**Background**

Builders of radio-controlled cars, boats and aircraft steer them with a small rotary position servo. It sits in a standard tray, takes its command from the receiver and swings a horn that moves a push rod. We need one of standard size for outdoor use, at a middle price. Volume is 100,000 a year.

**Goals**

- Stall torque 0.49 N m and speed 272°/s (60° in 0.22 s) at 4.8 V; steady load 0.16 N m.
- Travel of 90° each way, limited mechanically. A pulse of 1 to 2 ms commands 45° each way.
- Free play at the output no more than 1.5°.
- Mass no more than 55 g with its lead.

**Constraints**

- Tray: opening 41 × 20.5 mm, four fixing holes of 4.4 mm on 48 × 10 mm. The output axis lies on the long centre line, 9.75 mm from the middle of the hole pattern.
- Room: 30 mm below the tray's mounting face, and 62 × 22 mm in plan above it. The lead's exit may stand 8 mm beyond the body.
- Horn: 25-tooth spline, 5.9 mm over the tips, its end 15.6 mm above the mounting face, with a 2.6 × 8 mm self-tapping horn screw. The shortest horn is 10 mm, so the push rod can load the spline sideways with 49 N.
- Supply 4.8 to 6 V from the receiver, 1 A at most. The lead reaches at least 250 mm from the case and ends in the usual keyed three-way plug with 2.54 mm pitch.
- Splashes, dust and vibration, from -10 to 45 °C.
- The maker is a model-equipment firm with a toolroom, machining, plastics and electronics assembly. Outside suppliers offer pressing, casting, sintering, rubber, gear cutting, wire forming and catalogue parts.

---

Heights run from the base of the case; x runs from the output axis toward the motor.

**1. What the tray and the push rod demand**

- The body is 40.5 × 20 mm, which leaves 0.25 mm on every side of the opening. Its tabs rest on the tray 27 mm above the base.
- At stall the shortest horn gives 0.49 N m / 10 mm = 49 N. It acts at mid-spline, 13.7 mm above the tray.
- Across the 10 mm hole pitch, that is 49 × 13.7 / 10 / 2 = 34 N at each tray screw. With a 3.75 mm lever on a 9 × 2.2 mm section, the tab sees about 17 MPa. Damp nylon bears about 115 MPa, so 2.2 mm is enough, even with that doubled for the sharp root.

**2. An upright coreless motor and 225:1**

- Walls of 1.3 mm leave 17.4 mm inside, so the largest sensible motor is 16 mm in diameter. I choose a bought 16 × 20 coreless motor: 10,200 rpm and 3.4 mN m at 4.8 V. Its light rotor reverses faster than an iron-cored one.
- Lying down, it would need a right-angle first mesh that has to be set axially. Upright, all shafts are parallel.
- Speed asks for 10,200 / 45.3 rpm = 225:1. Torque then gives 3.4 mN m × 225 × 0.65 = 0.50 N m, taking 65% efficiency.

**3. Four stages folded onto two pins**

- The output wheel can fill the width: 33 teeth of module 0.5 measure 17.35 mm over the tips. With an 11-tooth pinion that is only 3:1.
- Three stages would leave 75:1 for two meshes, or 8.7:1 each. Even at module 0.3 an 87-tooth wheel is 26 mm across, too wide for the case. So there are four stages: 10:51, 10:42, 10:35 and 11:33.
- Laid in a row, the centres add up to 11.1 + 3 × 9.1 = 38.4 mm, but only 28.9 mm lies between the output axis and the inside of the end wall. I fold the train back: gears 1 and 3 share a pin at x = 11.1, and gear 2 runs at x = 20.2, above the motor.
- That second pin needs a footing over the spinning motor pinion. A moulded bridge gives it one, and gear 2 is hollow, like a hat, to fit over the bridge.
- Modules grow from 0.3 to 0.5 and mesh widths from 1 to 4.3 mm, as the torque grows.

**4. Plastic teeth, and what they give up**

- The last mesh carries 0.49 N m / 8.33 mm = 59 N. Gears 2, 3 and the output are glass-filled nylon. Gear 1 turns at 2,000 rpm under little load and is acetal, which hardly swells with damp.
- Steel wheels would survive harder blows, but are over five times as dense and dearer to finish. At this price I accept plastic.
- Root stress in the last stage is estimated at 94 MPa against about 115 MPa for damp nylon, still to be tested. At 45 °C nylon is weaker, so the sum must be redone with its hot strength. A hard knock on the horn can strip it; whether the buyer needs metal wheels for that is still to be asked.
- Both meshes of gear 3 push the centre pin the same way: 59 N from the output and 0.18 N m / 7.08 mm = 25 N from gear 2, 84 N in all. Taken at the middle of the 10.75 mm between deck and cover, that is 226 N mm on a 1.5 mm pin, or 680 MPa at most. A hardened dowel, good for over 1,500 MPa, carries it.

**5. Holding and stopping the output**

- Two ball bearings, 6 × 10 × 3 above and 5 × 8 × 2.5 below, stand 8.25 mm apart between centres. The horn load puts 49 × 12.85 / 8.25 = 76 N on the upper one, and the last mesh can add 11 N. Plain bores would be cheaper, but their running clearance adds to the play and grows with wear.
- The bearing rings sit on crush ribs, so moulding scatter doesn't turn into looseness or split plastic.
- At the spline root (5.35 mm, with a 2.1 mm screw hole) stall torque gives 490 / 29.4 = 17 MPa in shear.
- A lug on the gear meets two shoulders in the cover at 90° each way. At 6.3 mm mean radius it takes 78 N on 3.6 mm², or 22 MPa.

**6. Reading the angle without loading the sensor**

- An 11 mm potentiometer sits under the output. Fixed rigidly to the gear, its shaft would carry every misalignment.
- A small acetal driver is pressed into the gear. Its two jaws grip the shaft's 1.4 mm blade with about 2 N each, so they slide and give sideways but turn it without play.

**7. Three shells and the places water could enter**

- The gear deck must be reached from above and the motor from below. Two shells would bury one side, so there is a middle case with a cover at each end.
- A 0.7 mm cord is squeezed to 0.55 mm in each seam. Each case screw has an O-ring on its plain shank. The shaft has a 6 × 0.8 O-ring with 15% squeeze, whose gland is closed by the upper bearing.
- Six pads on the deck's lip are 0.02 mm tight in the gear cover. They centre it, so that both bearings line up.
- Four 2 × 30 screws clamp all three shells and bite about 7 mm into the gear cover. The price is that opening the base also releases the gear cover.

**8. Electronics and lead**

- One FR4 board lies beside the motor, between ledges above and a foam pad below. It carries a controller, a 3.3 V regulator and a four-transistor bridge. The firmware limits the bridge to 4.8 V, so a 6 V supply doesn't overload the teeth.
- Three slack wires go to the potentiometer and two to the motor, so the board can be lifted out.
- The lead passes through a rubber grommet. Its flange is trapped between the case wall and two ribs, so it stays put when the lead is pulled, and its grip on the wires spares the solder light pulls.
- There is no brake: without pulses the output goes limp.

**How each family is made**

- Shells: injection moulded PA6-GF30. Main walls are 1.1 to 1.3 mm, and cores have 0.5° draft. At 100,000 a year the tools pay.
- Gears 2, 3 and output: injection moulded PA6-GF30. Gear 1 and the driver: acetal. Each gear fills through three gates in dimples, for roundness, with the stubs below the surface.
- Motor pinion: brass, turned, broached and hobbed, because it must be pressed on a 1.5 mm shaft.
- Grommet: moulded nitrile rubber. Pad: die-cut foam.
- Bought: motor, potentiometer, bearings, dowels, screws, O-rings, cords, and lead with plug.

**Order of assembly**

1. Slide gear 1 sideways over the deck's lip and under the bridge; press in both pins.
2. Press the pinion on the motor with retaining compound. Insert the motor from below and drive its two thread-locked screws, which gear 2 will cover.
3. Add gear 2, then the output gear with driver and lower bearing already fitted, then gear 3. Grease the train.
4. Fit the upper cord, then the gear cover with its O-ring and upper bearing.
5. Fit the potentiometer from below. The driver centres it before its screw is tightened.
6. Fit the lower cord, the wired board, grommet, pad and bottom cover, then the four sealed screws.
7. Teach neutral; test travel and current.

For service, the same four screws release both covers.

**Check against the brief**

- Tray, hole pattern, axis position and spline height of 15.6 mm: met. Horn screw: met if the horn's floor exceeds 0.6 mm, as the pilot is 7.4 mm deep.
- Room: met, 27 mm below the tray, 55 × 20 mm above it, lead exit 6.5 mm. The servo goes into the opening tilted, sleeve first.
- Mass: about 50 g with lead and grease, against 55 g; an estimate, to be confirmed from the parts' volumes.
- Stall torque and speed: not shown. 0.497 N m passes by 1% on a guess, and 272°/s leaves nothing for drag. The 65% efficiency is to be tested; a shortfall in torque calls for a stronger motor, one in speed for a faster motor.
- Steady 0.16 N m: met for static tooth strength, at a third of the stall stress; tooth fatigue and motor heat to be calculated, wear to be tested.
- 49 N on the spline: shaft and tabs met, at 30 and 17 MPa against about 115; the bearings' static ratings are to be confirmed with the supplier.
- Travel: met, 90° at both ends.
- Free play: missed at the ends of the tolerances, and to be tested. The estimate is 1.0 to 1.2°; gear 3's loosest bore adds 0.43° and the longest last centre distance 0.35°, so these two alone can bring it to 2.0° against 1.5°. Both need closer limits. With all play taken up, the first mesh barely keeps one tooth pair in contact, so motor shaft play is limited to 0.03 mm.
- Pulse response: to be tested with the firmware.
- Supply: 0.8 A motor stall current against 1 A, but reversing at full speed draws about 1.6 A, so the firmware must limit the current; to be tested on the finished board.
- Lead and plug: met, about 290 mm from the case to the plug's end.
- Splashes, dust, vibration and temperature: to be tested. The case screws' tightening torque must also be set on first mouldings.
- Volume: the chosen processes suit it, but moulding and assembly times must still be added up. Price: not costed.

design.py (build123d, millimetres) builds the pieces and their assembly, and ends with product, the parts list, where each made piece names the folder of its shop programs. Its other words: bodies: what moves as one, the first standing still; joins: how the copies of a body hold; joints: a tree, each at 0 in the pose drawn; stops: copies that meet at the end of a range; couples: gears, screws, belts and cables; cables: drawn only; order: each copy with the way it comes from, and how far; show: about six seconds of the product at work; yearly: how many are made in a year; spec: the ratings, loads, sizes and flows of such a product; drives: what moves each axis; tools: tool points with their payload; tolerances: datums, sizes and fits that matter, by piece. Part 1 of 2:

FILE: design.py
"""Standard RC servo: coreless motor, four greased spur stages in plastic, ball-raced output, splash-sealed case."""

import math

from build123d import *


# The case is drawn upright: z from the base to the spline, x from the output axis toward the motor.
LENGTH, WIDTH, CORNER_R = 40.5, 20, 1.2
CABLE_END = -10.5
MOTOR_END = CABLE_END + LENGTH
MIDDLE = CABLE_END + LENGTH / 2
WALL, DRAFT, INNER_R, ROOT_R = 1.3, 0.5, 0.6, 0.3
LOWER_SEAT, UPPER_SEAT = 3.55, 24.1  # where the three shells meet
SEAM, SEAM_DEPTH, GASKET_CORD = 0.55, 0.85, 0.7  # a cord lies in a rebate at each end of the middle case
LIP_H, DECK_LIP_H, LIP_T, LIP_PLAY, LIP_CORNER_R, LEAD_IN = 1, 0.7, 0.8, 0.1, 0.35, 0.3  # locating lips
REGISTER_L, REGISTER_H, REGISTER_BITE, REGISTERS_X = 2.5, 1.5, 0.02, (-3, 22)  # six pads centre the gear cover without play

# Case screws
SCREW_D, SCREW_L, HEAD_D, HEAD_H = 2, 30, 3.5, 1.2
SHANK_D, THREAD_L = 1.6, 9  # the thread is rolled on the tip only
SCREW_X, SCREW_Y = 17.75, 7.4  # from the middle of the case
SCREWS = [(MIDDLE + i * SCREW_X, j * SCREW_Y) for i in (-1, 1) for j in (-1, 1)]
POST_R, CLEAR_D, CLOSE_D, PILOT_D = 2, 2.2, 2.1, 1.7
SCREW_RING_BORE, SCREW_RING_CORD = 1.5, 0.5  # seals on the plain shank
RING_SEAT_D, RING_MOUTH_D, RING_SEAT_H = 2.4, 2.6, 0.75  # leaves the head 4.3 mm2, at 23 MPa from 0.05 N m over the thread-forming torque
HEAD_SEAT, NOTCH_R = 1.8, 1.9
TIP_ROOM = 0.6  # above a screw's tip
PILOT_END = HEAD_SEAT + SCREW_L + TIP_ROOM

# Bottom cover
FLOOR, BEVEL, BEVEL_H, BASE_EDGE_R = 1.1, 1.2, 3, 0.7

# Gear cover
COVER_WALL, TIP_CLEAR = 1.1, 0.3  # the cover is relieved for the wheels of gear 3 and the output
SHOULDER, SHOULDER_LOW, SHOULDER_EDGE_R = 35.8, 32.9, 0.8
SLOPE_START, NOSE_END, NOSE_LOW = 10.8, -7, 33.3
RIDGE_TOP, RIDGE_W, RIDGE_DRAFT, RIDGE_EDGE_R = 36.8, 16, 3, 0.5
RIDGE_START, RIDGE_END = -8.2, 23.6
RIDGE_START_LEAN, RIDGE_END_LEAN = 25, 43
CREASE_DEPTH, CREASE_START, CREASE_END = 0.2, 7.5, 12.5  # the ridge dips where the shoulders begin to fall
BOSS_TOP, BOSS_D, BOSS_FLAT_D, BOSS_SHOULDER_R = 39, 13.8, 7.6, 3.6
TAB_UNDER, TAB_T, TAB_SPAN, TAB_W, TAB_R = 27, 2.2, 55, 18, 1
TAB_HOLE_D, TAB_PITCH_X, TAB_PITCH_Y, TAB_SLOT = 4.4, 48, 10, 2.6  # standard servo tray, holes 48 x 10

# Gear train: module, teeth of the pinion, teeth of the wheel, the pinion's profile shift, backlash taken off pinion and wheel
STAGES = [
    (0.3, 10, 51, 0.4, (0, 0.08)),
    (0.35, 10, 42, 0.4, (0, 0.06)),
    (0.4, 10, 35, 0.3, (0.02, 0.025)),
    (0.5, 11, 33, 0.35, (0.045, 0)),
]
PRESSURE_ANGLE, FLANK_DEPTH = 20, 0.8  # so many modules down, the flanks run into a fully rounded root
CENTRE_X, PIN_PITCH = 11.1, 9.1
MOTOR_X = CENTRE_X + PIN_PITCH
CENTRES = [PIN_PITCH, PIN_PITCH, PIN_PITCH, CENTRE_X]
RATIOS = [wheel / pinion for _, pinion, wheel, *_ in STAGES]
PIN_D, CENTRE_PIN_L, END_PIN_L, PIN_TOP, PIN_LEAD_IN = 1.5, 14, 10, 35.9, 0.15
PIN_PLAY, PIN_GRIP = 0.04, 0.015  # in the gears' bores, and tight in the deck; the cover's seats are line to line
END_SEAT_SLOT = 0.08  # the end pin's seat in the cover is longer toward the centre pin, and snug across
SLIP, CLEAR, END_PLAY, GEAR_GAP = 0.02, 0.05, 0.2, 0.35  # the gaps between wheels exceed each gear's end play
RIB_R, RIB_COUNT, RIB_BITE = 0.4, 6, 0.04  # crush ribs of the press fits in plastic
LIGHT_BITE, LIGHT_RIB_H = 0.02, 1.4  # ribs of the inner rings, which go on through the balls with some 30 N

# Levels of the gears, each lying on its thrust face
DECK_TOP, DECK_T = 23.5, 1.2
DECK_UNDER = DECK_TOP - DECK_T
FACE_1, FACE_2, FACE_3, FACE_4 = 1, 1.7, 2.5, 4.3  # widths in mesh
GEAR_1_Z = 23.7
GEAR_2_Z = GEAR_1_Z + FACE_1 + GEAR_GAP
GEAR_3_Z = GEAR_2_Z + FACE_2 + GEAR_GAP
OUTPUT_Z, OUTPUT_TOP = 26.6, GEAR_3_Z + FACE_4
WHEEL_3_Z = OUTPUT_TOP + GEAR_GAP
GEAR_3_TOP = WHEEL_3_Z + FACE_3
GEAR_2_TOP = GEAR_3_TOP + END_PLAY
THRUST_D, WELL_D, WELL_DEPTH = 3.4, 8, 0.2
HUB_3_D, RECESS_3_D, OUTPUT_WEB, OUTPUT_CORING = 6.2, 10.6, 1.5, (9.9, 12.2)
TOWER_D, TOWER_TOP, TOWER_ROOF, TOWER_DRAFT = 6.2, 28.6, 26, 3  # bridge over the motor pinion
HAT_D, HAT_WALL, HAT_NECK_D = 8.8, 1.1, 5.2  # hollow hub of gear 2

# Each gear is filled through three gates on a circle, each in a dimple
GATE_COUNT, GATE_D, DIMPLE_D, DIMPLE_H = 3, 0.6, 1.1, 0.15
GATES_1_R, GATES_2_R, GATES_3_R, GATES_4_R = 2.8, 4.3, 2.4, 1.95

# Output shaft: Futaba 25-tooth spline, 5.9 over the tips, for a 2.6 horn screw
SPLINE_D, SPLINE_ROOT_D, SPLINE_TEETH, SPLINE_L, SPLINE_TOP = 5.9, 5.35, 25, 3.8, 42.6
SPLINE_TOOTH_R, SPLINE_ROUND = 0.15, 0.1  # the rounding takes SPLINE_ROUND off crest and root
HORN_PILOT_D, HORN_PILOT_L = 2.1, 7.4
UPPER_BEARING, LOWER_BEARING = (6, 10, 3), (5, 8, 2.5)  # MR106ZZ and MR85ZZ: bore, outside, width
RACE = 0.45  # face of each bearing ring
UPPER_BEARING_Z = 34.6
JOURNAL_D = UPPER_BEARING[0] - 2 * SLIP
SHAFT_RING_BORE, SHAFT_RING_CORD, GLAND_GAP, GLAND_H = 6, 0.8, 0.68, 0.95  # 15% squeeze, 78% fill
GLAND_D = JOURNAL_D + 2 * GLAND_GAP
GLAND_Z = UPPER_BEARING_Z + UPPER_BEARING[2]  # the bearing's face closes the gland
TRAVEL, LUG_W, LUG_H, LUG_R, STOP_T = 90, 2.4, 2.4, 7.2, 1.8  # stop lug

# Potentiometer driver: a head that is pressed into the output gear, and two springy jaws on the blade
DRIVER_L, DRIVER_W, DRIVER_R, DRIVER_Z, DRIVER_PRESS, DRIVER_RIB_PITCH = 3.6, 3.6, 0.6, 29.3, 0.04, 1.4
DRIVER_HEAD_H, JAW_H, JAW_T, JAW_W, JAW_PAD_H, JAW_RELIEF, JAW_GRIP = 1.4, 3.4, 0.7, 3, 1, 0.1, 0.05
DRIVER_TOP = DRIVER_Z + JAW_H + DRIVER_HEAD_H
STUB_ROOM_D, STUB_ROOM_H = 1.8, 0.5  # in the socket's floor, for the stub of the driver's gate

# Coreless motor 16 x 20, with a catalogue face: pilot 5, two M1.6 on 12
MOTOR_D, MOTOR_L, MOTOR_CAP_D, MOTOR_CAP_L, MOTOR_EDGE = 16, 20, 14, 2, 1
MOTOR_PILOT_D, MOTOR_PILOT_H, MOTOR_SHAFT_D, MOTOR_SCREW_PCD = 5, 1, 1.5, 12
MOTOR_SHAFT_PLAY = 0.03  # the most that its bearings may have, as it opens the first mesh
MOTOR_SCREW_D, MOTOR_SCREW_L, MOTOR_TAP_L = 1.6, 3, 2.5
WINDING_D, WINDING_L, WINDING_T, WINDING_END = 13.6, 14.2, 0.5, 17.3
TAG_X, TAG_Y, TAG_H = -3.5, 3.2, 1
PINION_Z, PINION_L, PINION_BORE, PINION_ROOM_D, PINION_ROOF = 23.5, 1.6, 1.49, 4.2, 25.35
PARTITION_X, PARTITION_T, MOTOR_BORE_R = 15, 1, 8.3

# Potentiometer
POT_D, POT_H, POT_Z, POT_SHAFT_D, POT_BLADE = 11, 5.4, 16.8, 3, 1.4
POT_EAR_X, POT_EAR_T, POT_SCREW_L, POT_BORE_D = 8, 1, 5, 3.3
POT_TAG_X, POT_TAG_L, POT_POCKET_H = -4.4, 2, 4.2
LOOP_X, LOOP_R = 4, 2.5  # slack in its wires, so that the board lifts out

# Board and its pad
BOARD_Z, BOARD_T, BOARD_W, BOARD_START, BOARD_END = 6.2, 1.2, 17, -9, 10.7
WIRE_PITCH, WIRE_HOLE_D = 2.2, 0.9
LEAD_PAD_X, POT_PAD_X, MOTOR_PAD_X = -4.4, -7.3, 9.2
LEDGES_X, LEDGE = (-3, 7), 1.1
PAD_X, PAD_L, PAD_T, PAD_SEAT = 2.5, 7, 1.5, 5.1

# Lead, grommet and plug
LEAD_D, LEAD_Z, INNER_WIRE_D = 1.3, 2.2, 0.8
SLEEVE_L, SLEEVE_W, SLEEVE_T = 6.5, 6.6, 3.5
NECK_W, FLANGE_W, FLANGE_T, SQUEEZE, RIBBON_WEB = 6, 8, 0.9, 0.15, 0.5
GROMMET_IN, WIRE_GAP = WALL + FLANGE_T, 4.4  # the flange lies between the case's wall and two ribs
PLUG_L, PLUG_W, PLUG_T, PLUG_PITCH = 14, 8, 2.7, 2.54  # Futaba J plug
CONTACT_W, CONTACT_L = 1.7, 11

UP = (Align.CENTER, Align.CENTER, Align.MIN)
DOWN = (Align.CENTER, Align.CENTER, Align.MAX)


def level(z):
    return Plane.XY.offset(z)


def underside(z, x=0):
    return Plane((x, 0, z), x_dir=(1, 0, 0), z_dir=(0, 0, -1))


def tan(degrees):
    return math.tan(math.radians(degrees))


def toothing(stage, wheel):
    """Module, teeth, profile shift and thinning. The wheel's shift suits the centre distance."""
    module, pinion_teeth, wheel_teeth, shift, backlash = STAGES[stage]
    if wheel:
        return module, wheel_teeth, CENTRES[stage] / module - (pinion_teeth + wheel_teeth) / 2 - shift, backlash[1]
    return module, pinion_teeth, shift, backlash[0]


def tip_radius(stage, wheel):
    module, count, shift, _ = toothing(stage, wheel)
    return module * (count / 2 + 1 + shift)


def plan(z, inset=0, least_r=0.4):
    """The case's outline at a height, drawn in by inset."""
    with BuildSketch(level(z)) as outline:
        with Locations((MIDDLE, 0)):
            RectangleRounded(LENGTH - 2 * inset, WIDTH - 2 * inset, max(CORNER_R - inset, least_r))
    return outline.sketch


def corners(z, radius):
    """Four squares that cover the case's corners, each rounded about its screw."""
    reach = 2 * POST_R
    with BuildSketch(level(z)) as squares:
        with Locations((MIDDLE, 0)), GridLocations(2 * SCREW_X + reach, 2 * SCREW_Y + reach, 2, 2):
            RectangleRounded(2 * radius + reach, 2 * radius + reach, radius)
    return squares.sketch


def sharp_corners(wire):
    edges = wire.order_edges()
    turns = [before @ 1 for before, after in zip(edges, [*edges[1:], edges[0]]) if (before % 1).get_angle(after % 0) > 10]
    return [vertex for vertex in wire.vertices() if any((Vector(vertex) - turn).length < 1e-4 for turn in turns)]


def room(z, inset, post_r, corner_r=INNER_R):
    """The inside of a shell: its outline drawn in, less the four screw posts."""
    with BuildSketch(level(z)) as inside:
        add(plan(0, inset))
        add(corners(0, post_r), mode=Mode.SUBTRACT)
        fillet(sharp_corners(inside.wire()), corner_r)
    return inside.sketch


def drafted(outline, height, angle=DRAFT):
    """A core's prism: its sides lean in by the angle as they rise, and its narrow end is rounded."""
    with BuildPart() as prism:
        extrude(outline, height)
        sides = [face for face in prism.faces() if abs(face.normal_at().Z) < 0.5]
        draft(sides, level(outline.bounding_box().min.Z), angle)
        fillet(prism.edges().group_by(Axis.Z)[-1 if angle > 0 else 0], ROOT_R)
    return prism.part


def ribs(z, height, places):
    """Crush ribs that stand on a level."""
    with BuildPart() as standing:
        with Locations(level(z)), Locations(*places):
            Cylinder(RIB_R, height, align=UP)
    return standing.part


def ring_ribs(z, height, seat_d, bite):
    """Crush ribs for a bearing's ring: on a shaft if bite is positive, in a bore if it is negative."""
    return ribs(z, height, PolarLocations(seat_d / 2 + bite - math.copysign(RIB_R, bite), RIB_COUNT).local_locations)


def dimples(face, radius):
    """Hollows for the stubs of the gates, in a face whose normal points into the gear."""
    with BuildPart() as hollows:
        with Locations(face), PolarLocations(radius, GATE_COUNT):
            Cone(DIMPLE_D / 2, DIMPLE_D / 2 - DIMPLE_H, DIMPLE_H, align=UP)
    return hollows.part


def teeth(z, stage, wheel, mate):
    """Involute outline of a stage's wheel or pinion. Toward its mate (degrees) a wheel has a tooth, a pinion a gap."""
    module, count, shift, thinning = toothing(stage, wheel)
    alpha, pitch = math.radians(PRESSURE_ANGLE), 2 * math.pi / count
    base = module * count / 2 * math.cos(alpha)
    foot, tip = module * (count / 2 - FLANK_DEPTH + shift), tip_radius(stage, wheel)
    half = (math.pi / 2 + 2 * shift * math.tan(alpha) - thinning / module) / count + math.tan(alpha) - alpha
    first, last = (math.sqrt((r / base) ** 2 - 1) for r in (max(base, foot), tip))
    rolls = [first + (last - first) * k / 4 for k in range(5)]
    flank = [(base * math.hypot(1, roll), half - roll + math.atan(roll)) for roll in rolls]
    at = lambda r, angle: (r * math.cos(angle), r * math.sin(angle))
    with BuildLine() as tooth:
        for side in (-1, 1):
            Spline([at(r, side * angle) for r, angle in flank])
            if foot < base:
                Line(at(foot, side * half), at(base, side * half))
        ThreePointArc(at(tip, -flank[-1][1]), at(tip, 0), at(tip, flank[-1][1]))
        TangentArc(at(foot, flank[0][1]), at(foot, pitch - flank[0][1]), tangent=at(-1, half - first))
    turns = [mate + 360 * (k if wheel else k + 0.5) / count for k in range(count)]
    with BuildSketch(level(z)) as outline:
        add(Face(Wire([edge.rotate(Axis.Z, turn) for turn in turns for edge in tooth.edges()])))
    return outline.sketch


def make_bottom_cover():
    lip_inset = WALL + LIP_PLAY
    with BuildPart() as cover:
        extrude(plan(BEVEL_H), LOWER_SEAT - BEVEL_H)
        loft([plan(0, BEVEL, CORNER_R), plan(BEVEL_H)], ruled=True)
        fillet(cover.edges().group_by(Axis.Z)[0], BASE_EDGE_R)

        # Lip that enters the middle case as far as the partition
        with BuildSketch(level(LOWER_SEAT)) as lip:
            add(room(0, lip_inset, POST_R + LIP_PLAY))
            with Locations((PARTITION_X - LIP_PLAY, 0)):
                Rectangle(LENGTH, WIDTH, align=(Align.MIN, Align.CENTER), mode=Mode.SUBTRACT)
            fillet(sharp_corners(lip.wire()), INNER_R)
        extrude(amount=LIP_H)
        chamfer(cover.edges().group_by(Axis.Z)[-1], LEAD_IN)
        add(drafted(room(FLOOR, WALL + LIP_T, POST_R + LIP_PLAY + LIP_T, LIP_CORNER_R), LOWER_SEAT + LIP_H, -DRAFT), mode=Mode.SUBTRACT)

        # Rib under the board's pad
        with BuildSketch(level(PAD_SEAT)):
            with Locations((PAD_X, 0)):
                Rectangle(LIP_T, WIDTH - 2 * lip_inset - LIP_T)
        extrude(amount=FLOOR / 2 - PAD_SEAT, taper=-DRAFT)

        # Corner notches, screw holes and the seats of their O-rings
        extrude(corners(HEAD_SEAT, NOTCH_R), -HEAD_SEAT, mode=Mode.SUBTRACT)
        with Locations(*[(x, y, HEAD_SEAT) for x, y in SCREWS]):
            Cone(RING_MOUTH_D / 2, RING_SEAT_D / 2, RING_SEAT_H / 3, align=UP, mode=Mode.SUBTRACT)
            Cylinder(RING_SEAT_D / 2, RING_SEAT_H, align=UP, mode=Mode.SUBTRACT)
            Cylinder(CLOSE_D / 2, LOWER_SEAT, align=UP, mode=Mode.SUBTRACT)

        # Two ribs back the grommet's flange
        with Locations((CABLE_END + GROMMET_IN + LIP_T / 2 - LIP_PLAY, 0, FLOOR / 2)):
            Box(LIP_T + 2 * LIP_PLAY, FLANGE_W + 2 * LIP_T, LOWER_SEAT - FLOOR / 2, align=UP)

        # Notch for the grommet's neck, pocket for its flange, and the gap for the wires
        with BuildSketch(level(FLOOR)):
            with Locations((CABLE_END, 0)):
                Rectangle(2 * GROMMET_IN, NECK_W)
            with Locations((CABLE_END + GROMMET_IN, 0)):
                Rectangle(FLANGE_T, FLANGE_W, align=(Align.MAX, Align.CENTER))
                Rectangle(3 * LIP_T, WIRE_GAP)
        extrude(amount=LOWER_SEAT + LIP_H, taper=-DRAFT, mode=Mode.SUBTRACT)
    return cover.part


def pinion_room():
    """The hollow under the bridge, open toward gear 1 and through the deck, with the seat of the motor's pilot."""
    height = TOWER_ROOF - DECK_UNDER
    with BuildPart() as hollow:
        with Locations((MOTOR_X, 0, DECK_UNDER)):
            Cone(TOWER_D / 2, TOWER_D / 2 - height * tan(TOWER_DRAFT), height, align=UP)
        split(bisect_by=Plane((CENTRE_X + tip_radius(0, True) + END_PLAY, 0, TOWER_ROOF), z_dir=(1, 0, tan(DRAFT))), keep=Keep.BOTTOM)
        with Locations((MOTOR_X, 0, DECK_UNDER)):
            height = PINION_ROOF - DECK_UNDER
            Cone(PINION_ROOM_D / 2, PINION_ROOM_D / 2 - height * tan(DRAFT), height, align=UP)
            Cylinder((MOTOR_PILOT_D + SLIP) / 2, MOTOR_PILOT_H + CLEAR, align=UP)
    return hollow.part


def lower_rooms():
    """Outlines of the electronics' room and the motor's, at the middle case's mouth."""
    with BuildSketch(level(LOWER_SEAT)) as electronics:
        add(room(0, WALL, POST_R))
        with Locations((PARTITION_X, 0)):
            Rectangle(LENGTH, WIDTH, align=(Align.MIN, Align.CENTER), mode=Mode.SUBTRACT)
        with Locations((MOTOR_X, 0)):
            Circle(MOTOR_BORE_R + PARTITION_T, mode=Mode.SUBTRACT)
        fillet(sharp_corners(electronics.wire()), INNER_R)
    with BuildSketch(level(LOWER_SEAT)) as motor:
        add(room(0, WALL, POST_R))
        with Locations((PARTITION_X + PARTITION_T, 0)):
            Rectangle(LENGTH, WIDTH, align=(Align.MIN, Align.CENTER), mode=Mode.INTERSECT)
        with Locations((MOTOR_X, 0)):
            Circle(MOTOR_BORE_R)
        fillet(sharp_corners(motor.wire()), INNER_R)
    return electronics.sketch, motor.sketch


def make_middle_case():
    lip_inset = COVER_WALL + LIP_PLAY
    with BuildPart() as case:
        extrude(plan(LOWER_SEAT + SEAM), UPPER_SEAT - LOWER_SEAT - 2 * SEAM, taper=DRAFT)
        for z in (LOWER_SEAT, UPPER_SEAT - SEAM):
            extrude(plan(z, SEAM_DEPTH), SEAM)

        # Lip round the gear deck, with the pads that centre the cover
        extrude(room(UPPER_SEAT, lip_inset, POST_R + LIP_PLAY), DECK_LIP_H)
        chamfer(case.edges().group_by(Axis.Z)[-1], LEAD_IN)
        with BuildSketch(level(UPPER_SEAT)):
            for x in REGISTERS_X:
                with Locations((x, 0)):
                    Rectangle(REGISTER_L, WIDTH)
            with Locations((MIDDLE, 0)):
                Rectangle(LENGTH, REGISTER_L)
            add(plan(0, COVER_WALL - REGISTER_BITE), mode=Mode.INTERSECT)
        extrude(amount=REGISTER_H)
        chamfer(case.edges().group_by(Axis.Z)[-1], LEAD_IN)
        extrude(room(DECK_TOP, lip_inset + LIP_T, POST_R + LIP_PLAY + LIP_T, LIP_CORNER_R), 2 * REGISTER_H, mode=Mode.SUBTRACT)

        # Rooms for the electronics and the motor, with a partition between them
        for outline in lower_rooms():
            add(drafted(outline, DECK_UNDER - LOWER_SEAT), mode=Mode.SUBTRACT)

        # Gusset that closes the centre pin's hole from below
        with BuildSketch(Plane.XZ):
            corner, side = MOTOR_X - MOTOR_BORE_R, MOTOR_EDGE + LIP_PLAY
            Polygon((corner, DECK_UNDER), (corner, DECK_UNDER - side), (corner + side, DECK_UNDER), align=None)
        gusset_axis = Axis((MOTOR_X, 0, 0), (0, 0, 1))
        gusset = revolve(axis=gusset_axis, revolution_arc=60, mode=Mode.PRIVATE)
        add(gusset.rotate(gusset_axis, -30))

        # Ledges for the board
        with BuildSketch(level(BOARD_Z + BOARD_T)):
            with Locations(*[(x, j * (WIDTH / 2 - WALL - LEDGE / 4)) for x in LEDGES_X for j in (-1, 1)]):
                Rectangle(LIP_T, LEDGE * 1.5)
        extrude(amount=DECK_UNDER - BOARD_Z - BOARD_T, taper=-DRAFT)

        # Pocket and screw boss of the potentiometer
        with BuildSketch(level(DECK_UNDER)):
            Circle(POT_D / 2 + LIP_PLAY + PARTITION_T)
            Circle(POT_D / 2 + LIP_PLAY, mode=Mode.SUBTRACT)
        extrude(amount=-POT_POCKET_H)
        with BuildSketch(level(POT_Z + POT_EAR_T)):
            with Locations((POT_EAR_X, 0)):
                Circle(POST_R)
                Rectangle(corner - POT_EAR_X - PARTITION_T / 2, PARTITION_T, align=(Align.MIN, Align.CENTER))
        extrude(amount=DECK_UNDER - POT_Z - POT_EAR_T, taper=-DRAFT)
        with Locations((POT_EAR_X, 0, POT_Z)):
            Cylinder(PILOT_D / 2, POT_SCREW_L + TIP_ROOM, align=UP, mode=Mode.SUBTRACT)

        # Boss for the lower bearing, with its ribs
        bore, _, width = LOWER_BEARING
        with Locations((0, 0, DECK_TOP)):
            Box(PARTITION_T, WIDTH - 2 * lip_inset - LIP_T, LIP_H, align=UP)
            Box(-CABLE_END - lip_inset - LIP_T / 2, PARTITION_T, LIP_H, align=(Align.MAX, Align.CENTER, Align.MIN))
            Cone(bore / 2 + RACE + 0.05, bore / 2 + RACE - 0.05, OUTPUT_Z - DECK_TOP, align=UP)
        with Locations((0, 0, OUTPUT_Z)):
            Cylinder(bore / 2 - SLIP, width, align=UP)
        chamfer(case.edges().group_by(Axis.Z)[-1], LEAD_IN)
        add(ring_ribs(OUTPUT_Z, LIGHT_RIB_H, bore, LIGHT_BITE))
        with Locations((0, 0, DECK_UNDER)):
            height = OUTPUT_Z + width - DECK_UNDER
            Cone(POT_BORE_D / 2 + height * tan(DRAFT), POT_BORE_D / 2, height, align=UP, mode=Mode.SUBTRACT)
            Cone(POT_BORE_D / 2 + LEAD_IN, POT_BORE_D / 2, LEAD_IN, align=UP, mode=Mode.SUBTRACT)

        # Thrust pad of gear 1 in a grease well, bridge over the motor pinion, and the holes for both pins
        with Locations((CENTRE_X, 0, DECK_TOP - WELL_DEPTH)):
            Cylinder(WELL_D / 2, WELL_DEPTH, align=UP, mode=Mode.SUBTRACT)
            Cylinder(THRUST_D / 2, GEAR_1_Z - DECK_TOP + WELL_DEPTH, align=UP)
        with Locations((MOTOR_X, 0, DECK_UNDER)):
            height = TOWER_TOP - DECK_UNDER
            Cone(TOWER_D / 2, TOWER_D / 2 - height * tan(TOWER_DRAFT), height, align=UP)
        add(pinion_room(), mode=Mode.SUBTRACT)
        for x, top, length in ((CENTRE_X, GEAR_1_Z, CENTRE_PIN_L), (MOTOR_X, TOWER_TOP, END_PIN_L)):
            with Locations((x, 0, top)):
                CounterSinkHole((PIN_D - PIN_GRIP) / 2, PIN_D / 2 + PIN_LEAD_IN, top - PIN_TOP + length, 90)

        # Holes for the motor's screws and the case screws; the long ones are cored from both ends
        with Locations((MOTOR_X, 0, DECK_TOP)), PolarLocations(MOTOR_SCREW_PCD / 2, 2, 90):
            Hole(MOTOR_SCREW_D / 2 + 0.1, DECK_T)
        half = (UPPER_SEAT - LOWER_SEAT) / 2
        with Locations(*[(x, y, LOWER_SEAT + half) for x, y in SCREWS]):
            Cone(CLEAR_D / 2, CLEAR_D / 2 + half * tan(DRAFT), half, align=UP, mode=Mode.SUBTRACT)
            Cone(CLEAR_D / 2 + half * tan(DRAFT), CLEAR_D / 2, half, align=DOWN, mode=Mode.SUBTRACT)
    return case.part


def under_shoulders(inset):
    """All that lies under the gear cover's shoulders: chamfered at the cable end, falling toward the motor."""
    nose, fall = (SHOULDER - NOSE_LOW) / (NOSE_END - CABLE_END), (SHOULDER - SHOULDER_LOW) / (MOTOR_END - SLOPE_START)
    start, end, top = CABLE_END - 1, MOTOR_END + 1, SHOULDER - inset
    kink = NOSE_END + inset * math.tan(math.atan(nose) / 2)
    with BuildPart() as block:
        with BuildSketch(Plane.XZ) as side:
            Polygon((start, 0), (end, 0), (end, top - fall * (end - SLOPE_START)), (SLOPE_START, top), (kink, top), (start, top - nose * (kink - start)), align=None)
            fillet(side.vertices().group_by(Axis.Y)[-1], 3 - inset)
        extrude(amount=WIDTH, both=True)
    return block.part


def ridge(inset):
    """The raised middle of the gear cover, over gear 3 and the pins."""
    top, foot = RIDGE_TOP - inset, SHOULDER_LOW - inset
    start = RIDGE_START + inset * tan(45 - RIDGE_START_LEAN / 2)
    end = RIDGE_END - inset * tan(45 - RIDGE_END_LEAN / 2)
    half, rise = RIDGE_W / 2 - inset, top - foot
    with BuildPart() as block:
        with BuildSketch(Plane.XZ):
            Polygon((start - rise * tan(RIDGE_START_LEAN), foot), (end + rise * tan(RIDGE_END_LEAN), foot), (end, top), (start, top), align=None)
        extrude(amount=WIDTH, both=True)
        with BuildSketch(Plane.YZ):
            Polygon((-half, foot), (half, foot), (half - rise * tan(RIDGE_DRAFT), top), (rise * tan(RIDGE_DRAFT) - half, top), align=None)
        extrude(amount=LENGTH, both=True, mode=Mode.INTERSECT)
        if not inset:
            fillet([edge for edge in block.edges() if edge.center().Z > foot + rise / 4], RIDGE_EDGE_R)
    return block.part


def make_gear_cover():
    bore, outside, width = UPPER_BEARING
    with BuildPart() as hollow:
        add(drafted(room(UPPER_SEAT, COVER_WALL, POST_R), RIDGE_TOP - UPPER_SEAT))
        add(under_shoulders(COVER_WALL) + ridge(COVER_WALL), mode=Mode.INTERSECT)
        with Locations((CENTRE_X, 0, WHEEL_3_Z)):
            Cylinder(tip_radius(2, True) + TIP_CLEAR, UPPER_BEARING_Z + CLEAR - WHEEL_3_Z, align=UP)
        with Locations((0, 0, UPPER_SEAT)):
            radius, height = tip_radius(3, True) + TIP_CLEAR, WHEEL_3_Z - UPPER_SEAT
            Cone(radius + height * tan(DRAFT), radius, height, align=UP)

        # Two blocks stay as end stops for the output gear's lug
        with BuildSketch(level(WHEEL_3_Z)):
            with Locations((LUG_W / 2 + SLIP, 0)):
                Rectangle(STOP_T, WIDTH, align=(Align.MIN, Align.CENTER))
            Rectangle(LENGTH, outside + 3 * LEAD_IN, mode=Mode.SUBTRACT)
        extrude(amount=RIDGE_TOP - WHEEL_3_Z, taper=-DRAFT, mode=Mode.SUBTRACT)

    with BuildPart() as cover:
        extrude(plan(TAB_UNDER), RIDGE_TOP - TAB_UNDER, taper=DRAFT)
        add(under_shoulders(0), mode=Mode.INTERSECT)
        roof = [face for face in cover.faces() if face.normal_at().Z > 0.5]
        fillet([edge for face in roof for edge in face.edges() if sum(edge in other.edges() for other in roof) == 1], SHOULDER_EDGE_R)
        extrude(plan(TAB_UNDER), UPPER_SEAT - TAB_UNDER, taper=DRAFT)
        add(ridge(0))
        with BuildSketch(Plane.XZ):
            Polygon((CREASE_START, RIDGE_TOP), (SLOPE_START, RIDGE_TOP - CREASE_DEPTH), (CREASE_END, RIDGE_TOP), align=None)
        extrude(amount=WIDTH / 2, both=True, mode=Mode.SUBTRACT)

        # Output boss
        with BuildSketch(Plane.XZ):
            with BuildLine():
                Polyline((BOSS_FLAT_D / 2, BOSS_TOP), (0, BOSS_TOP), (0, RIDGE_TOP), (BOSS_D / 2, RIDGE_TOP))
                RadiusArc((BOSS_FLAT_D / 2, BOSS_TOP), (BOSS_D / 2, RIDGE_TOP), BOSS_SHOULDER_R)
            make_face()
        revolve(axis=Axis.Z)

        # Mounting tabs with four open holes
        with BuildSketch(level(TAB_UNDER)):
            with Locations((MIDDLE, 0)):
                RectangleRounded(TAB_SPAN, TAB_W, TAB_R)
                with GridLocations(TAB_PITCH_X, TAB_PITCH_Y, 2, 2):
                    Circle(TAB_HOLE_D / 2, mode=Mode.SUBTRACT)
                with GridLocations(TAB_SPAN, TAB_PITCH_Y, 2, 2):
                    Rectangle(TAB_SPAN - TAB_PITCH_X, TAB_SLOT, mode=Mode.SUBTRACT)
        extrude(amount=TAB_T)
        add(hollow.part, mode=Mode.SUBTRACT)

        # Seat of the upper bearing, and above it the gland of the shaft's O-ring with its lead-in
        with Locations((0, 0, UPPER_BEARING_Z)):
            Cylinder(outside / 2 + COVER_WALL, RIDGE_TOP - UPPER_BEARING_Z - COVER_WALL / 2, align=UP)
            Cylinder(outside / 2 + SLIP, width, align=UP, mode=Mode.SUBTRACT)
            Cone(outside / 2 + LEAD_IN, outside / 2 - LEAD_IN, 2 * LEAD_IN, align=UP, mode=Mode.SUBTRACT)
        add(ring_ribs(UPPER_BEARING_Z + 2 * LEAD_IN, width - 2 * LEAD_IN, outside, -RIB_BITE))
        with Locations((0, 0, GLAND_Z)):
            Cone(bore / 2 + SHAFT_RING_CORD + SLIP, GLAND_D / 2, GLAND_H / 5, align=UP, mode=Mode.SUBTRACT)
            Cylinder(GLAND_D / 2, GLAND_H, align=UP, mode=Mode.SUBTRACT)
            Cylinder(bore / 2 + 0.12, BOSS_TOP - GLAND_Z, align=UP, mode=Mode.SUBTRACT)

        # Seats of the two gear pins
        for x, seat in ((CENTRE_X, GEAR_3_TOP + END_PLAY), (MOTOR_X, GEAR_2_TOP + END_PLAY)):
            with Locations(underside(seat, x)):
                Cylinder(THRUST_D / 2, RIDGE_TOP - seat - COVER_WALL / 2, align=DOWN)
                CounterSinkHole(PIN_D / 2, PIN_D / 2 + PIN_LEAD_IN, PIN_TOP + END_PLAY - seat, 90)
        with BuildSketch(underside(PIN_TOP + END_PLAY, MOTOR_X)):
            SlotOverall(PIN_D + END_SEAT_SLOT, PIN_D)
        extrude(amount=PIN_TOP - GEAR_2_TOP, mode=Mode.SUBTRACT)

        # Pilot holes of the case screws
        for x, y in SCREWS:
            depth = (NOSE_LOW if x < MIDDLE else PILOT_END) - UPPER_SEAT
            taper = depth / 2 * tan(DRAFT)
            with Locations((x, y, UPPER_SEAT)):
                Cone(PILOT_D / 2 + taper, PILOT_D / 2 - taper, depth, align=UP, mode=Mode.SUBTRACT)
                Cone(CLEAR_D / 2, PILOT_D / 2, 2 * LEAD_IN, align=UP, mode=Mode.SUBTRACT)
    return cover.part


def make_motor_pinion():
    with BuildPart() as pinion:
        extrude(teeth(0, 0, False, 180), PINION_L)
        with Locations(underside(0)):
            CounterSinkHole(PINION_BORE / 2, PINION_BORE / 2 + PIN_LEAD_IN, PINION_L, 90)
    return pinion.part


GEAR_BORE = PIN_D + PIN_PLAY


def make_gear_1():
    height = GEAR_3_Z - GEAR_1_Z
    with BuildPart() as gear:
        extrude(teeth(0, 0, True, 0), FACE_1)
        with BuildSketch(level(FACE_1)):
            Circle(tip_radius(0, True) - 1.6)
            Circle(WELL_D / 2, mode=Mode.SUBTRACT)
        extrude(amount=-WELL_DEPTH, mode=Mode.SUBTRACT)
        extrude(teeth(FACE_1, 1, False, 0), height - FACE_1)
        add(dimples(level(0), GATES_1_R), mode=Mode.SUBTRACT)
        with Locations(level(height)):
            CounterSinkHole(GEAR_BORE / 2, PIN_D / 2 + PIN_LEAD_IN, height, 90)
    return gear.part


def make_gear_2():
    thrust = TOWER_TOP - GEAR_2_Z
    crown, neck = thrust + HAT_WALL + END_PLAY, OUTPUT_TOP - GEAR_2_Z
    with BuildPart() as gear:
        extrude(teeth(0, 1, True, 180), FACE_2)
        with Locations((0, 0, FACE_2)):
            Cone(HAT_D / 2, HAT_D / 2 - 0.2, crown - FACE_2, align=UP)
        fillet(gear.edges().group_by(Axis.Z)[-1], HAT_WALL / 2)
        Cone(HAT_D / 2 - HAT_WALL, HAT_D / 2 - HAT_WALL - 0.1, thrust, align=UP, mode=Mode.SUBTRACT)
        fillet([edge for edge in gear.edges().filter_by(GeomType.CIRCLE) if edge.is_closed and 0 < edge.center().Z <= thrust + 0.01], ROOT_R)
        with Locations((0, 0, crown)):
            Cylinder(HAT_NECK_D / 2, neck - crown, align=UP)
        extrude(teeth(neck, 2, False, 180), GEAR_2_TOP - OUTPUT_TOP)
        add(dimples(level(0), GATES_2_R), mode=Mode.SUBTRACT)
        with Locations(underside(thrust)):
            CounterSinkHole(GEAR_BORE / 2, PIN_D / 2 + PIN_LEAD_IN, GEAR_2_TOP - TOWER_TOP, 90)
    return gear.part


def make_gear_3():
    wheel = WHEEL_3_Z - GEAR_3_Z
    with BuildPart() as gear:
        extrude(teeth(0, 3, False, 180), wheel)
        extrude(teeth(wheel, 2, True, 0), FACE_3)
        with BuildSketch(level(wheel + FACE_3)):
            Circle(RECESS_3_D / 2)
            Circle(HUB_3_D / 2, mode=Mode.SUBTRACT)
        extrude(amount=-FACE_3 / 2, taper=5, mode=Mode.SUBTRACT)
        fillet(gear.edges().filter_by_position(Axis.Z, wheel + FACE_3 * 0.4, wheel + FACE_3 * 0.6).filter_by(Plane.XY), ROOT_R)
        add(dimples(underside(wheel + FACE_3), GATES_3_R), mode=Mode.SUBTRACT)
        with Locations(underside(0)):
            CounterSinkHole(GEAR_BORE / 2, PIN_D / 2 + PIN_LEAD_IN, wheel + FACE_3, 90)
    return gear.part


def driver_outline(z, shrink=0):
    with BuildSketch(level(z)) as outline:
        RectangleRounded(DRIVER_L - shrink, DRIVER_W - shrink, DRIVER_R)
    return outline.sketch


def make_output_gear():
    bore = UPPER_BEARING[0]
    _, pocket, pocket_h = LOWER_BEARING
    wheel, collar, top = OUTPUT_TOP - OUTPUT_Z, UPPER_BEARING_Z - END_PLAY - OUTPUT_Z, SPLINE_TOP - OUTPUT_Z
    with BuildPart() as spline:
        with BuildSketch(level(top)) as section:
            radii = [SPLINE_D / 2 + SPLINE_ROUND, SPLINE_ROOT_D / 2 - SPLINE_ROUND] * SPLINE_TEETH
            Polygon(*[Vector(r, 0).rotate(Axis.Z, 180 * k / SPLINE_TEETH) for k, r in enumerate(radii)], align=None)
            fillet(section.vertices(), SPLINE_TOOTH_R)
        extrude(amount=-SPLINE_L)
        with Locations((0, 0, top)):
            tip_r = SPLINE_D / 2 - LEAD_IN - 0.05
            Cone(tip_r + SPLINE_L, tip_r, SPLINE_L, align=DOWN, mode=Mode.INTERSECT)

    with BuildPart() as gear:
        # Wheel, collar, stop lug and journal
        extrude(teeth(0, 3, True, 0), wheel)
        with Locations((0, 0, wheel)):
            Cylinder(bore / 2 + RACE, collar - wheel, align=UP)
            Box(LUG_R, LUG_W, LUG_H, align=(Align.MAX, Align.CENTER, Align.MIN))
        with Locations((0, 0, collar)):
            Cylinder(JOURNAL_D / 2, top - SPLINE_L - collar, align=UP)
        chamfer(gear.edges().group_by(Axis.Z)[-1], 0.15, 0.05)
        add(ring_ribs(collar, END_PLAY + LIGHT_RIB_H, bore, LIGHT_BITE))
        add(spline.part)

        # Underside: coring, seat of the lower bearing, and socket for the driver
        with BuildSketch():
            Circle(OUTPUT_CORING[1] / 2)
            Circle(OUTPUT_CORING[0] / 2, mode=Mode.SUBTRACT)
        extrude(amount=wheel - OUTPUT_WEB, taper=DRAFT, mode=Mode.SUBTRACT)
        fillet([edge for edge in gear.edges().filter_by(GeomType.CIRCLE) if edge.is_closed and 0 < edge.center().Z < wheel - OUTPUT_WEB / 2], ROOT_R)
        with Locations(underside(0)):
            CounterSinkHole(pocket / 2 + SLIP, pocket / 2 + LEAD_IN, pocket_h, 90)
            Hole(pocket / 2 - RACE, pocket_h + LEAD_IN)
        add(ring_ribs(2 * LEAD_IN, pocket_h - 2 * LEAD_IN, pocket, -RIB_BITE))
        loft([driver_outline(pocket_h + LEAD_IN, -2 * LEAD_IN), driver_outline(DRIVER_Z + JAW_H - OUTPUT_Z, DRIVER_PRESS)], mode=Mode.SUBTRACT)
        extrude(driver_outline(DRIVER_Z + JAW_H - OUTPUT_Z, DRIVER_PRESS), DRIVER_HEAD_H, mode=Mode.SUBTRACT)
        with Locations(underside(DRIVER_TOP - OUTPUT_Z)):
            Hole(STUB_ROOM_D / 2, STUB_ROOM_H)

        # Gates and pilot hole of the horn screw in the spline's end
        add(dimples(underside(top), GATES_4_R), mode=Mode.SUBTRACT)
        with Locations((0, 0, top)):
            CounterSinkHole(HORN_PILOT_D / 2, HORN_PILOT_D / 2 + LEAD_IN, HORN_PILOT_L)
    return gear.part


def make_potentiometer_driver():
    """The jaws press on the blade with 2 N each: they slide on it, give sideways, and turn it without play."""
    inner, pad = POT_BLADE / 2 + JAW_RELIEF, POT_BLADE / 2 - JAW_GRIP
    with BuildPart() as driver:
        extrude(driver_outline(JAW_H), DRIVER_HEAD_H)
        chamfer(driver.edges().group_by(Axis.Z)[-1], LEAD_IN)
        add(ribs(JAW_H, DRIVER_HEAD_H - LEAD_IN, GridLocations(DRIVER_L - DRIVER_PRESS + 2 * (RIB_BITE - RIB_R), DRIVER_RIB_PITCH, 2, 2).local_locations))
        with BuildSketch(Plane.YZ):
            Polygon((inner + JAW_RELIEF, 0), (inner + JAW_T, 0), (inner + JAW_T, JAW_H), (inner, JAW_H), (inner, JAW_PAD_H + LEAD_IN), (pad, JAW_PAD_H), (pad, JAW_PAD_H / 2), align=None)
            mirror(about=Plane.YZ)
        extrude(amount=JAW_W / 2, both=True)
    return driver.part


def lead_passage(start, end):
    """The section of the lead's ribbon, drawn small so that the rubber grips and seals each wire."""
    with BuildPart() as passage:
        with BuildSketch(Plane.YZ.offset(start)):
            Rectangle(2 * LEAD_D, RIBBON_WEB)
            with GridLocations(LEAD_D, 0, 3, 1):
                Circle((LEAD_D - SQUEEZE) / 2)
        extrude(amount=end - start)
    return passage.part


def make_grommet():
    """Origin on the lead's axis, at the case's end face."""
    under, seat = FLOOR - LEAD_Z - SQUEEZE, LOWER_SEAT - LEAD_Z + SQUEEZE
    with BuildPart() as grommet:
        # Sleeve: swells a little from its root, then narrows to the mouth
        for along, less in ((0, 0.4), (0.7, 0), (1, 0.55)):
            with BuildSketch(Plane.YZ.offset(-SLEEVE_L * along)):
                RectangleRounded(SLEEVE_W - less, SLEEVE_T - less, 1.2 - less / 2)
        loft()

        # Neck, and the flange that hooks behind the middle case's rim
        with Locations((0, 0, under)):
            Box(WALL, NECK_W + 2 * SQUEEZE, seat - under, align=(Align.MIN, Align.CENTER, Align.MIN))
        with Locations((WALL, 0, under)):
            Box(FLANGE_T, FLANGE_W, seat - under + LIP_T, align=(Align.MIN, Align.CENTER, Align.MIN))
        add(lead_passage(-SLEEVE_L, GROMMET_IN), mode=Mode.SUBTRACT)
    return grommet.part


LEAD_PADS = [(LEAD_PAD_X, j * WIRE_PITCH) for j in (-1, 0, 1)]  # signal, supply, ground
POT_PADS = [(POT_PAD_X, j * WIRE_PITCH) for j in (-1, 0, 1)]  # 3.3 V, wiper, ground
MOTOR_PADS = [(MOTOR_PAD_X, j * WIRE_PITCH) for j in (-1, 1)]


def board_outline():
    with BuildSketch() as outline:
        with Locations((BOARD_START, 0)):
            Rectangle(BOARD_END - BOARD_START, BOARD_W, align=(Align.MIN, Align.CENTER))
        add(corners(0, POST_R + 0.25), mode=Mode.SUBTRACT)
    return outline.sketch


def make_board():
    with BuildPart() as board:
        extrude(board_outline(), BOARD_T)
        with Locations(*LEAD_PADS, *POT_PADS, *MOTOR_PADS):
            Hole(WIRE_HOLE_D / 2)
    return board.part


PAD_W, PAD_R = WIDTH - 2 * WALL - 0.4, 1


def make_board_pad():
    with BuildPart() as pad:
        with BuildSketch():
            RectangleRounded(PAD_L, PAD_W, PAD_R)
        extrude(amount=PAD_T)
    return pad.part


# Bought parts


def winding(gap):
    """The rotor's copper cup, which turns between the magnet and the can."""
    with BuildPart() as cup:
        with Locations((0, 0, -WINDING_END - gap)):
            Cylinder(WINDING_D / 2 + gap, WINDING_L + 2 * gap, align=UP)
        with Locations((0, 0, 2 * WINDING_T - WINDING_END + gap)):
            Cylinder(WINDING_D / 2 - WINDING_T - gap, WINDING_L, align=UP, mode=Mode.SUBTRACT)
    return cup.part


def make_motor_can():  # origin in the front face
    with BuildPart() as can:
        Cylinder(MOTOR_D / 2, MOTOR_L - MOTOR_CAP_L, align=DOWN)
        chamfer(can.edges().group_by(Axis.Z)[-1], MOTOR_EDGE)
        Cylinder(MOTOR_CAP_D / 2, MOTOR_L, align=DOWN)
        Cylinder(MOTOR_PILOT_D / 2, MOTOR_PILOT_H, align=UP)
        chamfer(can.edges().group_by(Axis.Z)[-1], LEAD_IN)
        with Locations((0, 0, -MOTOR_L)):
            Cylinder(2.5, TAG_H * 0.8, align=DOWN)
            with Locations((TAG_X, -TAG_Y), (TAG_X, TAG_Y)):
                Box(0.4, 1.8, TAG_H, align=DOWN)
        with PolarLocations(MOTOR_SCREW_PCD / 2, 2, 90):
            Cylinder(MOTOR_SCREW_D / 2, MOTOR_TAP_L, align=DOWN, mode=Mode.SUBTRACT)
        with Locations((0, 0, MOTOR_PILOT_H)):
            Hole((MOTOR_SHAFT_D + MOTOR_SHAFT_PLAY) / 2)  # open at the tail, where the shaft is backed as the pinion is pressed on
        add(winding(0.2), mode=Mode.SUBTRACT)
    return can.part


def make_motor_rotor():
    with BuildPart() as rotor:
        with Locations((0, 0, PINION_Z + PINION_L - DECK_UNDER)):
            Cylinder(MOTOR_SHAFT_D / 2, PINION_Z + PINION_L - DECK_UNDER + MOTOR_L, align=DOWN)
        chamfer(rotor.edges().group_by(Axis.Z)[-1], 0.15)
        add(winding(0))
    return rotor.part


def make_potentiometer_body():
    with BuildPart() as body:
        Cylinder(POT_D / 2, POT_H, align=UP)
        chamfer(body.edges().group_by(Axis.Z)[-1], LEAD_IN)
        with BuildSketch():
            SlotCenterPoint((POT_EAR_X / 2, 0), (POT_EAR_X, 0), 2 * POST_R)
            with Locations((POT_EAR_X, 0)):
                Circle(CLEAR_D / 2, mode=Mode.SUBTRACT)
        extrude(amount=POT_EAR_T)
        with Locations((POT_TAG_X, 0)), GridLocations(0, WIRE_PITCH, 1, 3):
            Box(0.4, 1.2, POT_TAG_L, align=DOWN)
        with Locations((0, 0, POT_H)):
            Hole(POT_SHAFT_D / 2 + 0.02, POT_H - 1)
    return body.part


def make_potentiometer_shaft():
    shoulder, top = DRIVER_Z - GEAR_GAP - POT_Z, DRIVER_Z + JAW_H - 2 * GEAR_GAP - POT_Z
    with BuildPart() as shaft:
        with Locations((0, 0, top)):
            Cylinder(POT_SHAFT_D / 2, top - 1.05, align=DOWN)
        with Locations((0, 0, shoulder)), GridLocations(0, POT_BLADE + POT_SHAFT_D, 1, 2):
            Box(POT_SHAFT_D, POT_SHAFT_D, top - shoulder, align=UP, mode=Mode.SUBTRACT)
        chamfer(shaft.edges().group_by(Axis.Z)[-1], LEAD_IN)
    return shaft.part


def make_inner_ring(bore, outside, width):
    with BuildPart() as ring:
        Cylinder(bore / 2 + RACE, width, align=UP)
        Hole(bore / 2)
        chamfer(ring.edges().filter_by(GeomType.CIRCLE).sort_by(SortBy.RADIUS)[:2], 0.1)
    return ring.part


def make_outer_ring(bore, outside, width):  # with its two shields
    with BuildPart() as ring:
        Cylinder(outside / 2, width, align=UP)
        chamfer(ring.edges().filter_by(GeomType.CIRCLE), 0.1)
        with Locations((0, 0, 0), (0, 0, width)):
            Cylinder(outside / 2 - RACE, 0.3, mode=Mode.SUBTRACT)
        Hole(bore / 2 + RACE + 0.02)
    return ring.part


def make_pin(length):
    with BuildPart() as pin:
        Cylinder(PIN_D / 2, length, align=UP)
        chamfer(pin.edges().filter_by(GeomType.CIRCLE), 0.1)
    return pin.part


def make_pan_screw(d, length, head_d, head_h):
    with BuildPart() as screw:
        Cylinder(head_d / 2, head_h, align=UP)
        fillet(screw.edges().group_by(Axis.Z)[-1], head_h * 0.6)
        Cylinder(d / 2, length, align=DOWN)
        chamfer(screw.edges().group_by(Axis.Z)[0], d / 8)
        with BuildSketch(Plane.XZ):
            Polygon((-d / 2, head_h), (-d / 6, head_h / 6), (d / 6, head_h / 6), (d / 2, head_h), align=None)
        wing = extrude(amount=d / 8, both=True, mode=Mode.SUBTRACT)
        add(wing.rotate(Axis.Z, 90), mode=Mode.SUBTRACT)
    return screw.part


def make_case_screw():
    with BuildPart() as screw:
        add(make_pan_screw(SCREW_D, SCREW_L, HEAD_D, HEAD_H))
        with BuildSketch(Plane.XZ):  # plain shank
            plain = THREAD_L - SCREW_L
            Polygon((SHANK_D / 2, 0), (SHANK_D / 2, plain + LEAD_IN), (SCREW_D / 2, plain), (SCREW_D / 2, 0), align=None)
        revolve(axis=Axis.Z, mode=Mode.SUBTRACT)
    return screw.part


def make_o_ring(bore, cord):
    with BuildPart() as ring:
        Torus((bore + cord) / 2, cord / 2)
    return ring.part


def make_case_gasket():
    """A round cord ring, stretched round the step of a seam."""
    with BuildPart() as gasket:
        path = plan(0, SEAM_DEPTH - GASKET_CORD / 2).wire()
        with BuildSketch(Plane(path @ 0, z_dir=path % 0)):
            Circle(GASKET_CORD / 2)
        sweep(path=path)
    return gasket.part


def make_plug_housing():  # the wires enter at x = 0
    with BuildPart() as plug:
        Box(PLUG_L, PLUG_W, PLUG_T, align=(Align.MIN, Align.CENTER, Align.CENTER))
        chamfer(plug.edges().group_by(Axis.X)[-1], LEAD_IN)
        with Locations((PLUG_L - 1, -PLUG_W / 2, PLUG_T / 2)):
            Box(PLUG_L * 0.7, 1, 0.8, align=(Align.MAX, Align.MAX, Align.MAX))  # keying rib
        with GridLocations(0, PLUG_PITCH, 1, 3):
            Box(PLUG_L - 1, CONTACT_W, CONTACT_W, align=(Align.MIN, Align.CENTER, Align.CENTER), mode=Mode.SUBTRACT)
            Box(PLUG_L, 1, 1, align=(Align.MIN, Align.CENTER, Align.CENTER), mode=Mode.SUBTRACT)
            with Locations((PLUG_L / 2, 0, 0)):
                Box(3, CONTACT_W - 0.4, PLUG_T, align=UP, mode=Mode.SUBTRACT)  # latch windows
    return plug.part


def make_plug_contact():
    with BuildPart() as contact:
        Box(CONTACT_L, CONTACT_W, CONTACT_W, align=(Align.MIN, Align.CENTER, Align.CENTER))
        with Locations((CONTACT_L, 0, 0)):
            Box(CONTACT_L / 2, 0.7, 0.7, align=(Align.MAX, Align.CENTER, Align.CENTER), mode=Mode.SUBTRACT)
    return contact.part


LYING = Location(Plane((0, 0, WIDTH / 2), x_dir=(0, -1, 0), z_dir=(1, 0, 0)))

SHAFTS = [1, 0, 0]
COIL_R, COIL_Y, COIL_TOP, COIL_QUARTERS = 14, 68, 7.5, 6
PLUG_AT = Vector(-22, -20, PLUG_T / 2)
PLUG = Location(Plane(PLUG_AT, x_dir=(0, -1, 0), z_dir=(0, 0, 1)))


def seat(x=0, y=0, z=0, flipped=False):
    return LYING * Location((x, y, z), (180 * flipped, 0, 0))


def point(x, y, z):
    return [round(v, 3) for v in seat(x, y, z).position]


def way(x, y, z):
    return [z, -x, -y]


if __name__ == "__main__":
    gasket = make_case_gasket()
    case_screw = make_case_screw()
    screw_ring = make_o_ring(SCREW_RING_BORE, SCREW_RING_CORD)
    motor_screw = make_pan_screw(MOTOR_SCREW_D, MOTOR_SCREW_L, 3.2, 1.3)
    contact = make_plug_contact()
    assembly = Compound(children=[
        seat() * make_middle_case(),  # Middle case-1
        seat() * make_gear_cover(),  # Gear cover-1
        seat() * make_bottom_cover(),  # Bottom cover-1
        *[seat(z=z) * gasket for z in (LOWER_SEAT + SEAM / 2, UPPER_SEAT - SEAM / 2)],  # Case gasket
        *[seat(x, y, HEAD_SEAT, True) * case_screw for x, y in SCREWS],  # Case screw
        *[seat(x, y, HEAD_SEAT + RING_SEAT_H - SCREW_RING_CORD / 2) * screw_ring for x, y in SCREWS],  # Screw O-ring
        seat(MOTOR_X, 0, DECK_UNDER) * make_motor_can(),  # Motor can-1
        seat(MOTOR_X, 0, DECK_UNDER) * make_motor_rotor(),  # Motor rotor-1
        *[seat(MOTOR_X, j * MOTOR_SCREW_PCD / 2, DECK_TOP) * motor_screw for j in (-1, 1)],  # Motor screw, thread lock
        seat(MOTOR_X, 0, PINION_Z) * make_motor_pinion(),  # Motor pinion-1
        seat(CENTRE_X, 0, PIN_TOP - CENTRE_PIN_L) * make_pin(CENTRE_PIN_L),  # Centre pin-1
        seat(MOTOR_X, 0, PIN_TOP - END_PIN_L) * make_pin(END_PIN_L),  # End pin-1
        seat(CENTRE_X, 0, GEAR_1_Z) * make_gear_1(),  # First gear-1
        seat(MOTOR_X, 0, GEAR_2_Z) * make_gear_2(),  # Second gear-1
        seat(CENTRE_X, 0, GEAR_3_Z) * make_gear_3(),  # Third gear-1
        seat(z=OUTPUT_Z) * make_output_gear(),  # Output gear-1
        seat(z=OUTPUT_Z) * make_inner_ring(*LOWER_BEARING),  # Lower bearing inner ring-1
        seat(z=OUTPUT_Z) * make_outer_ring(*LOWER_BEARING),  # Lower bearing outer ring-1
        seat(z=UPPER_BEARING_Z) * make_inner_ring(*UPPER_BEARING),  # Upper bearing inner ring-1
        seat(z=UPPER_BEARING_Z) * make_outer_ring(*UPPER_BEARING),  # Upper bearing outer ring-1
        seat(z=GLAND_Z + GLAND_H - SHAFT_RING_CORD / 2) * make_o_ring(SHAFT_RING_BORE, SHAFT_RING_CORD),  # Shaft O-ring-1
        seat(z=DRIVER_Z) * make_potentiometer_driver(),  # Potentiometer driver-1
        seat(z=POT_Z) * make_potentiometer_body(),  # Potentiometer body-1
        seat(z=POT_Z) * make_potentiometer_shaft(),  # Potentiometer shaft-1
        seat(POT_EAR_X, 0, POT_Z, True) * make_pan_screw(SCREW_D, POT_SCREW_L, 3.8, 1.66),  # Potentiometer screw-1
        seat(z=BOARD_Z) * make_board(),  # Amplifier board-1
        seat(PAD_X, 0, (PAD_SEAT + BOARD_Z - PAD_T) / 2) * make_board_pad(),  # Board pad-1
        seat(CABLE_END, 0, LEAD_Z) * make_grommet(),  # Grommet-1
        PLUG * make_plug_housing(),  # Plug housing-1
        *[PLUG * Pos(PLUG_L - 1 - CONTACT_L, j * PLUG_PITCH, 0) * contact for j in (-1, 0, 1)],  # Plug contact
    ])


def lead_wire(j, colour):
    """One wire of the lead, from its pad through the grommet to its contact."""
    through = [
        ["case", point(LEAD_PAD_X, j * WIRE_PITCH, BOARD_Z), way(0, 0, -1)],
        ["case", point(CABLE_END + GROMMET_IN, j * LEAD_D, LEAD_Z), way(-1, 0, 0)],
        ["case", point(CABLE_END - SLEEVE_L, j * LEAD_D, LEAD_Z), way(-1, 0, 0)],
    ]
    stations = [((1.9, 24, 10), (0.02, 1, 0), 0), ((2.9, 34, 9.5), (0.15, 1, -0.05), 55), ((5.2, 49, 8.5), (0.13, 1, -0.08), 80)]
    for k in range(COIL_QUARTERS + 1):
        spoke, z = Vector(1, 0, 0).rotate(Axis.Z, 90 * k), COIL_TOP + (PLUG_AT.Z - COIL_TOP) * k / COIL_QUARTERS
        stations.append((Vector(PLUG_AT.X + COIL_R, COIL_Y, z) + spoke * COIL_R, (-round(spoke.Y), round(spoke.X), -0.04), 90))
    stations.append((PLUG_AT + Vector(0, PLUG_L, 0), (0, -1, 0), 90))
    for centre, heading, twist in stations:
        right = Vector(heading[1], -heading[0], 0).normalized()
        across = right * math.sin(math.radians(twist)) + Vector(0, 0, math.cos(math.radians(twist)))
        through.append(["case", [round(v, 3) for v in Vector(centre) - across * j * LEAD_D], list(heading)])
    for along in (0, PLUG_L - 1 - CONTACT_L):
        through.append(["case", list(PLUG_AT + Vector(j * PLUG_PITCH, -along, 0)), [0, -1, 0]])
    return {"d": LEAD_D, "finish": f"{colour} plastic", "through": through}


def potentiometer_wire(j, colour):
    y, tag, pad = j * WIRE_PITCH, POT_Z - POT_TAG_L, BOARD_Z + BOARD_T
    return {"d": INNER_WIRE_D, "finish": f"{colour} plastic", "through": [
        ["case", point(POT_TAG_X, y, tag), way(0, 0, -1)],
        ["case", point(POT_TAG_X + LOOP_R, y, tag - LOOP_R), way(1, 0, 0)],
        ["case", point(LOOP_X, y - WIRE_PITCH, tag - LOOP_R), way(1, 0, 0)],
        ["case", point(LOOP_X + LOOP_R, y, (tag + pad) / 2), way(0, 1, -0.6)],
        ["case", point(LOOP_X, y + WIRE_PITCH, pad + LOOP_R), way(-1, 0, 0)],
        ["case", point(POT_PAD_X + LOOP_R, y, pad + LOOP_R), way(-1, 0, 0)],
        ["case", point(POT_PAD_X, y, pad), way(0, 0, -1)],
    ]}


def motor_wire(j, colour):
    tag_z = DECK_UNDER - MOTOR_L - TAG_H / 2
    return {"d": INNER_WIRE_D, "finish": f"{colour} plastic", "through": [
        ["case", point(MOTOR_X + TAG_X - 0.2, j * TAG_Y, tag_z), way(-1, 0, 0)],
        ["case", point(MOTOR_PAD_X + 3.8, j * (TAG_Y + WIRE_PITCH) / 2, tag_z), way(-1, -0.2 * j, 0)],
        ["case", point(MOTOR_PAD_X, j * WIRE_PITCH, BOARD_Z), way(0, 0, 1)],
    ]}


def hinge(name, x, **more):
    return {"name": name, "type": "hinge", "on": "case", "moves": name, "at": point(x, 0, OUTPUT_Z), "axis": SHAFTS, **more}


def from_above(*copies):
    return {"put": list(copies), "from": way(0, 0, 1), "travel": 25}


def from_below(*copies):
    return {"put": list(copies), "from": way(0, 0, -1), "travel": 35}


CORNERS = (1, 2, 3, 4)
RATED, STALL = 0.16, 0.49  # N m
BORE_BAND, SEAT_BAND, ROUND_BAND, SEAM_BAND = [-0.02, 0.045], [-0.03, 0.035], [-0.04, 0.04], 0.065
SEAT_POSITION, RAISED_POSITION = 0.12, 0.13  # the second for the boss and the bridge, which stand off the deck
CASE_FINISH = "#17181b plastic"
MOTOR = f"coreless DC motor 16 x 20, shaft 1.5, radial play {MOTOR_SHAFT_PLAY} at most, 4.8 V, 10200 rpm, stall 3.4 mN m at 0.8 A"
POTENTIOMETER = "servo potentiometer 11 mm, 5k linear, 220 deg, flatted shaft 3"
UPPER = "ball bearing MR106ZZ 6 x 10 x 3"
LOWER = "ball bearing MR85ZZ 5 x 8 x 2.5"
LEAD_PLUG = "servo lead plug, Futaba J type, 3 crimp contacts at 2.54, 3 A"

product = {
    "name": "Standard RC servo",
    "yearly": 100000,
    "pieces": {
        "Middle case": {"folder": "middle_case", "material": "PA6-GF30", "finish": CASE_FINISH},
        "Gear cover": {"folder": "gear_cover", "material": "PA6-GF30", "finish": CASE_FINISH},
        "Bottom cover": {"folder": "bottom_cover", "material": "PA6-GF30", "finish": CASE_FINISH},
        "Motor pinion": {"folder": "motor_pinion", "material": "brass C360", "finish": "brass"},
        "First gear": {"folder": "first_gear", "material": "acetal (POM)", "finish": "white plastic"},
        "Second gear": {"folder": "second_gear", "material": "PA6-GF30", "finish": "#ece8da plastic"},
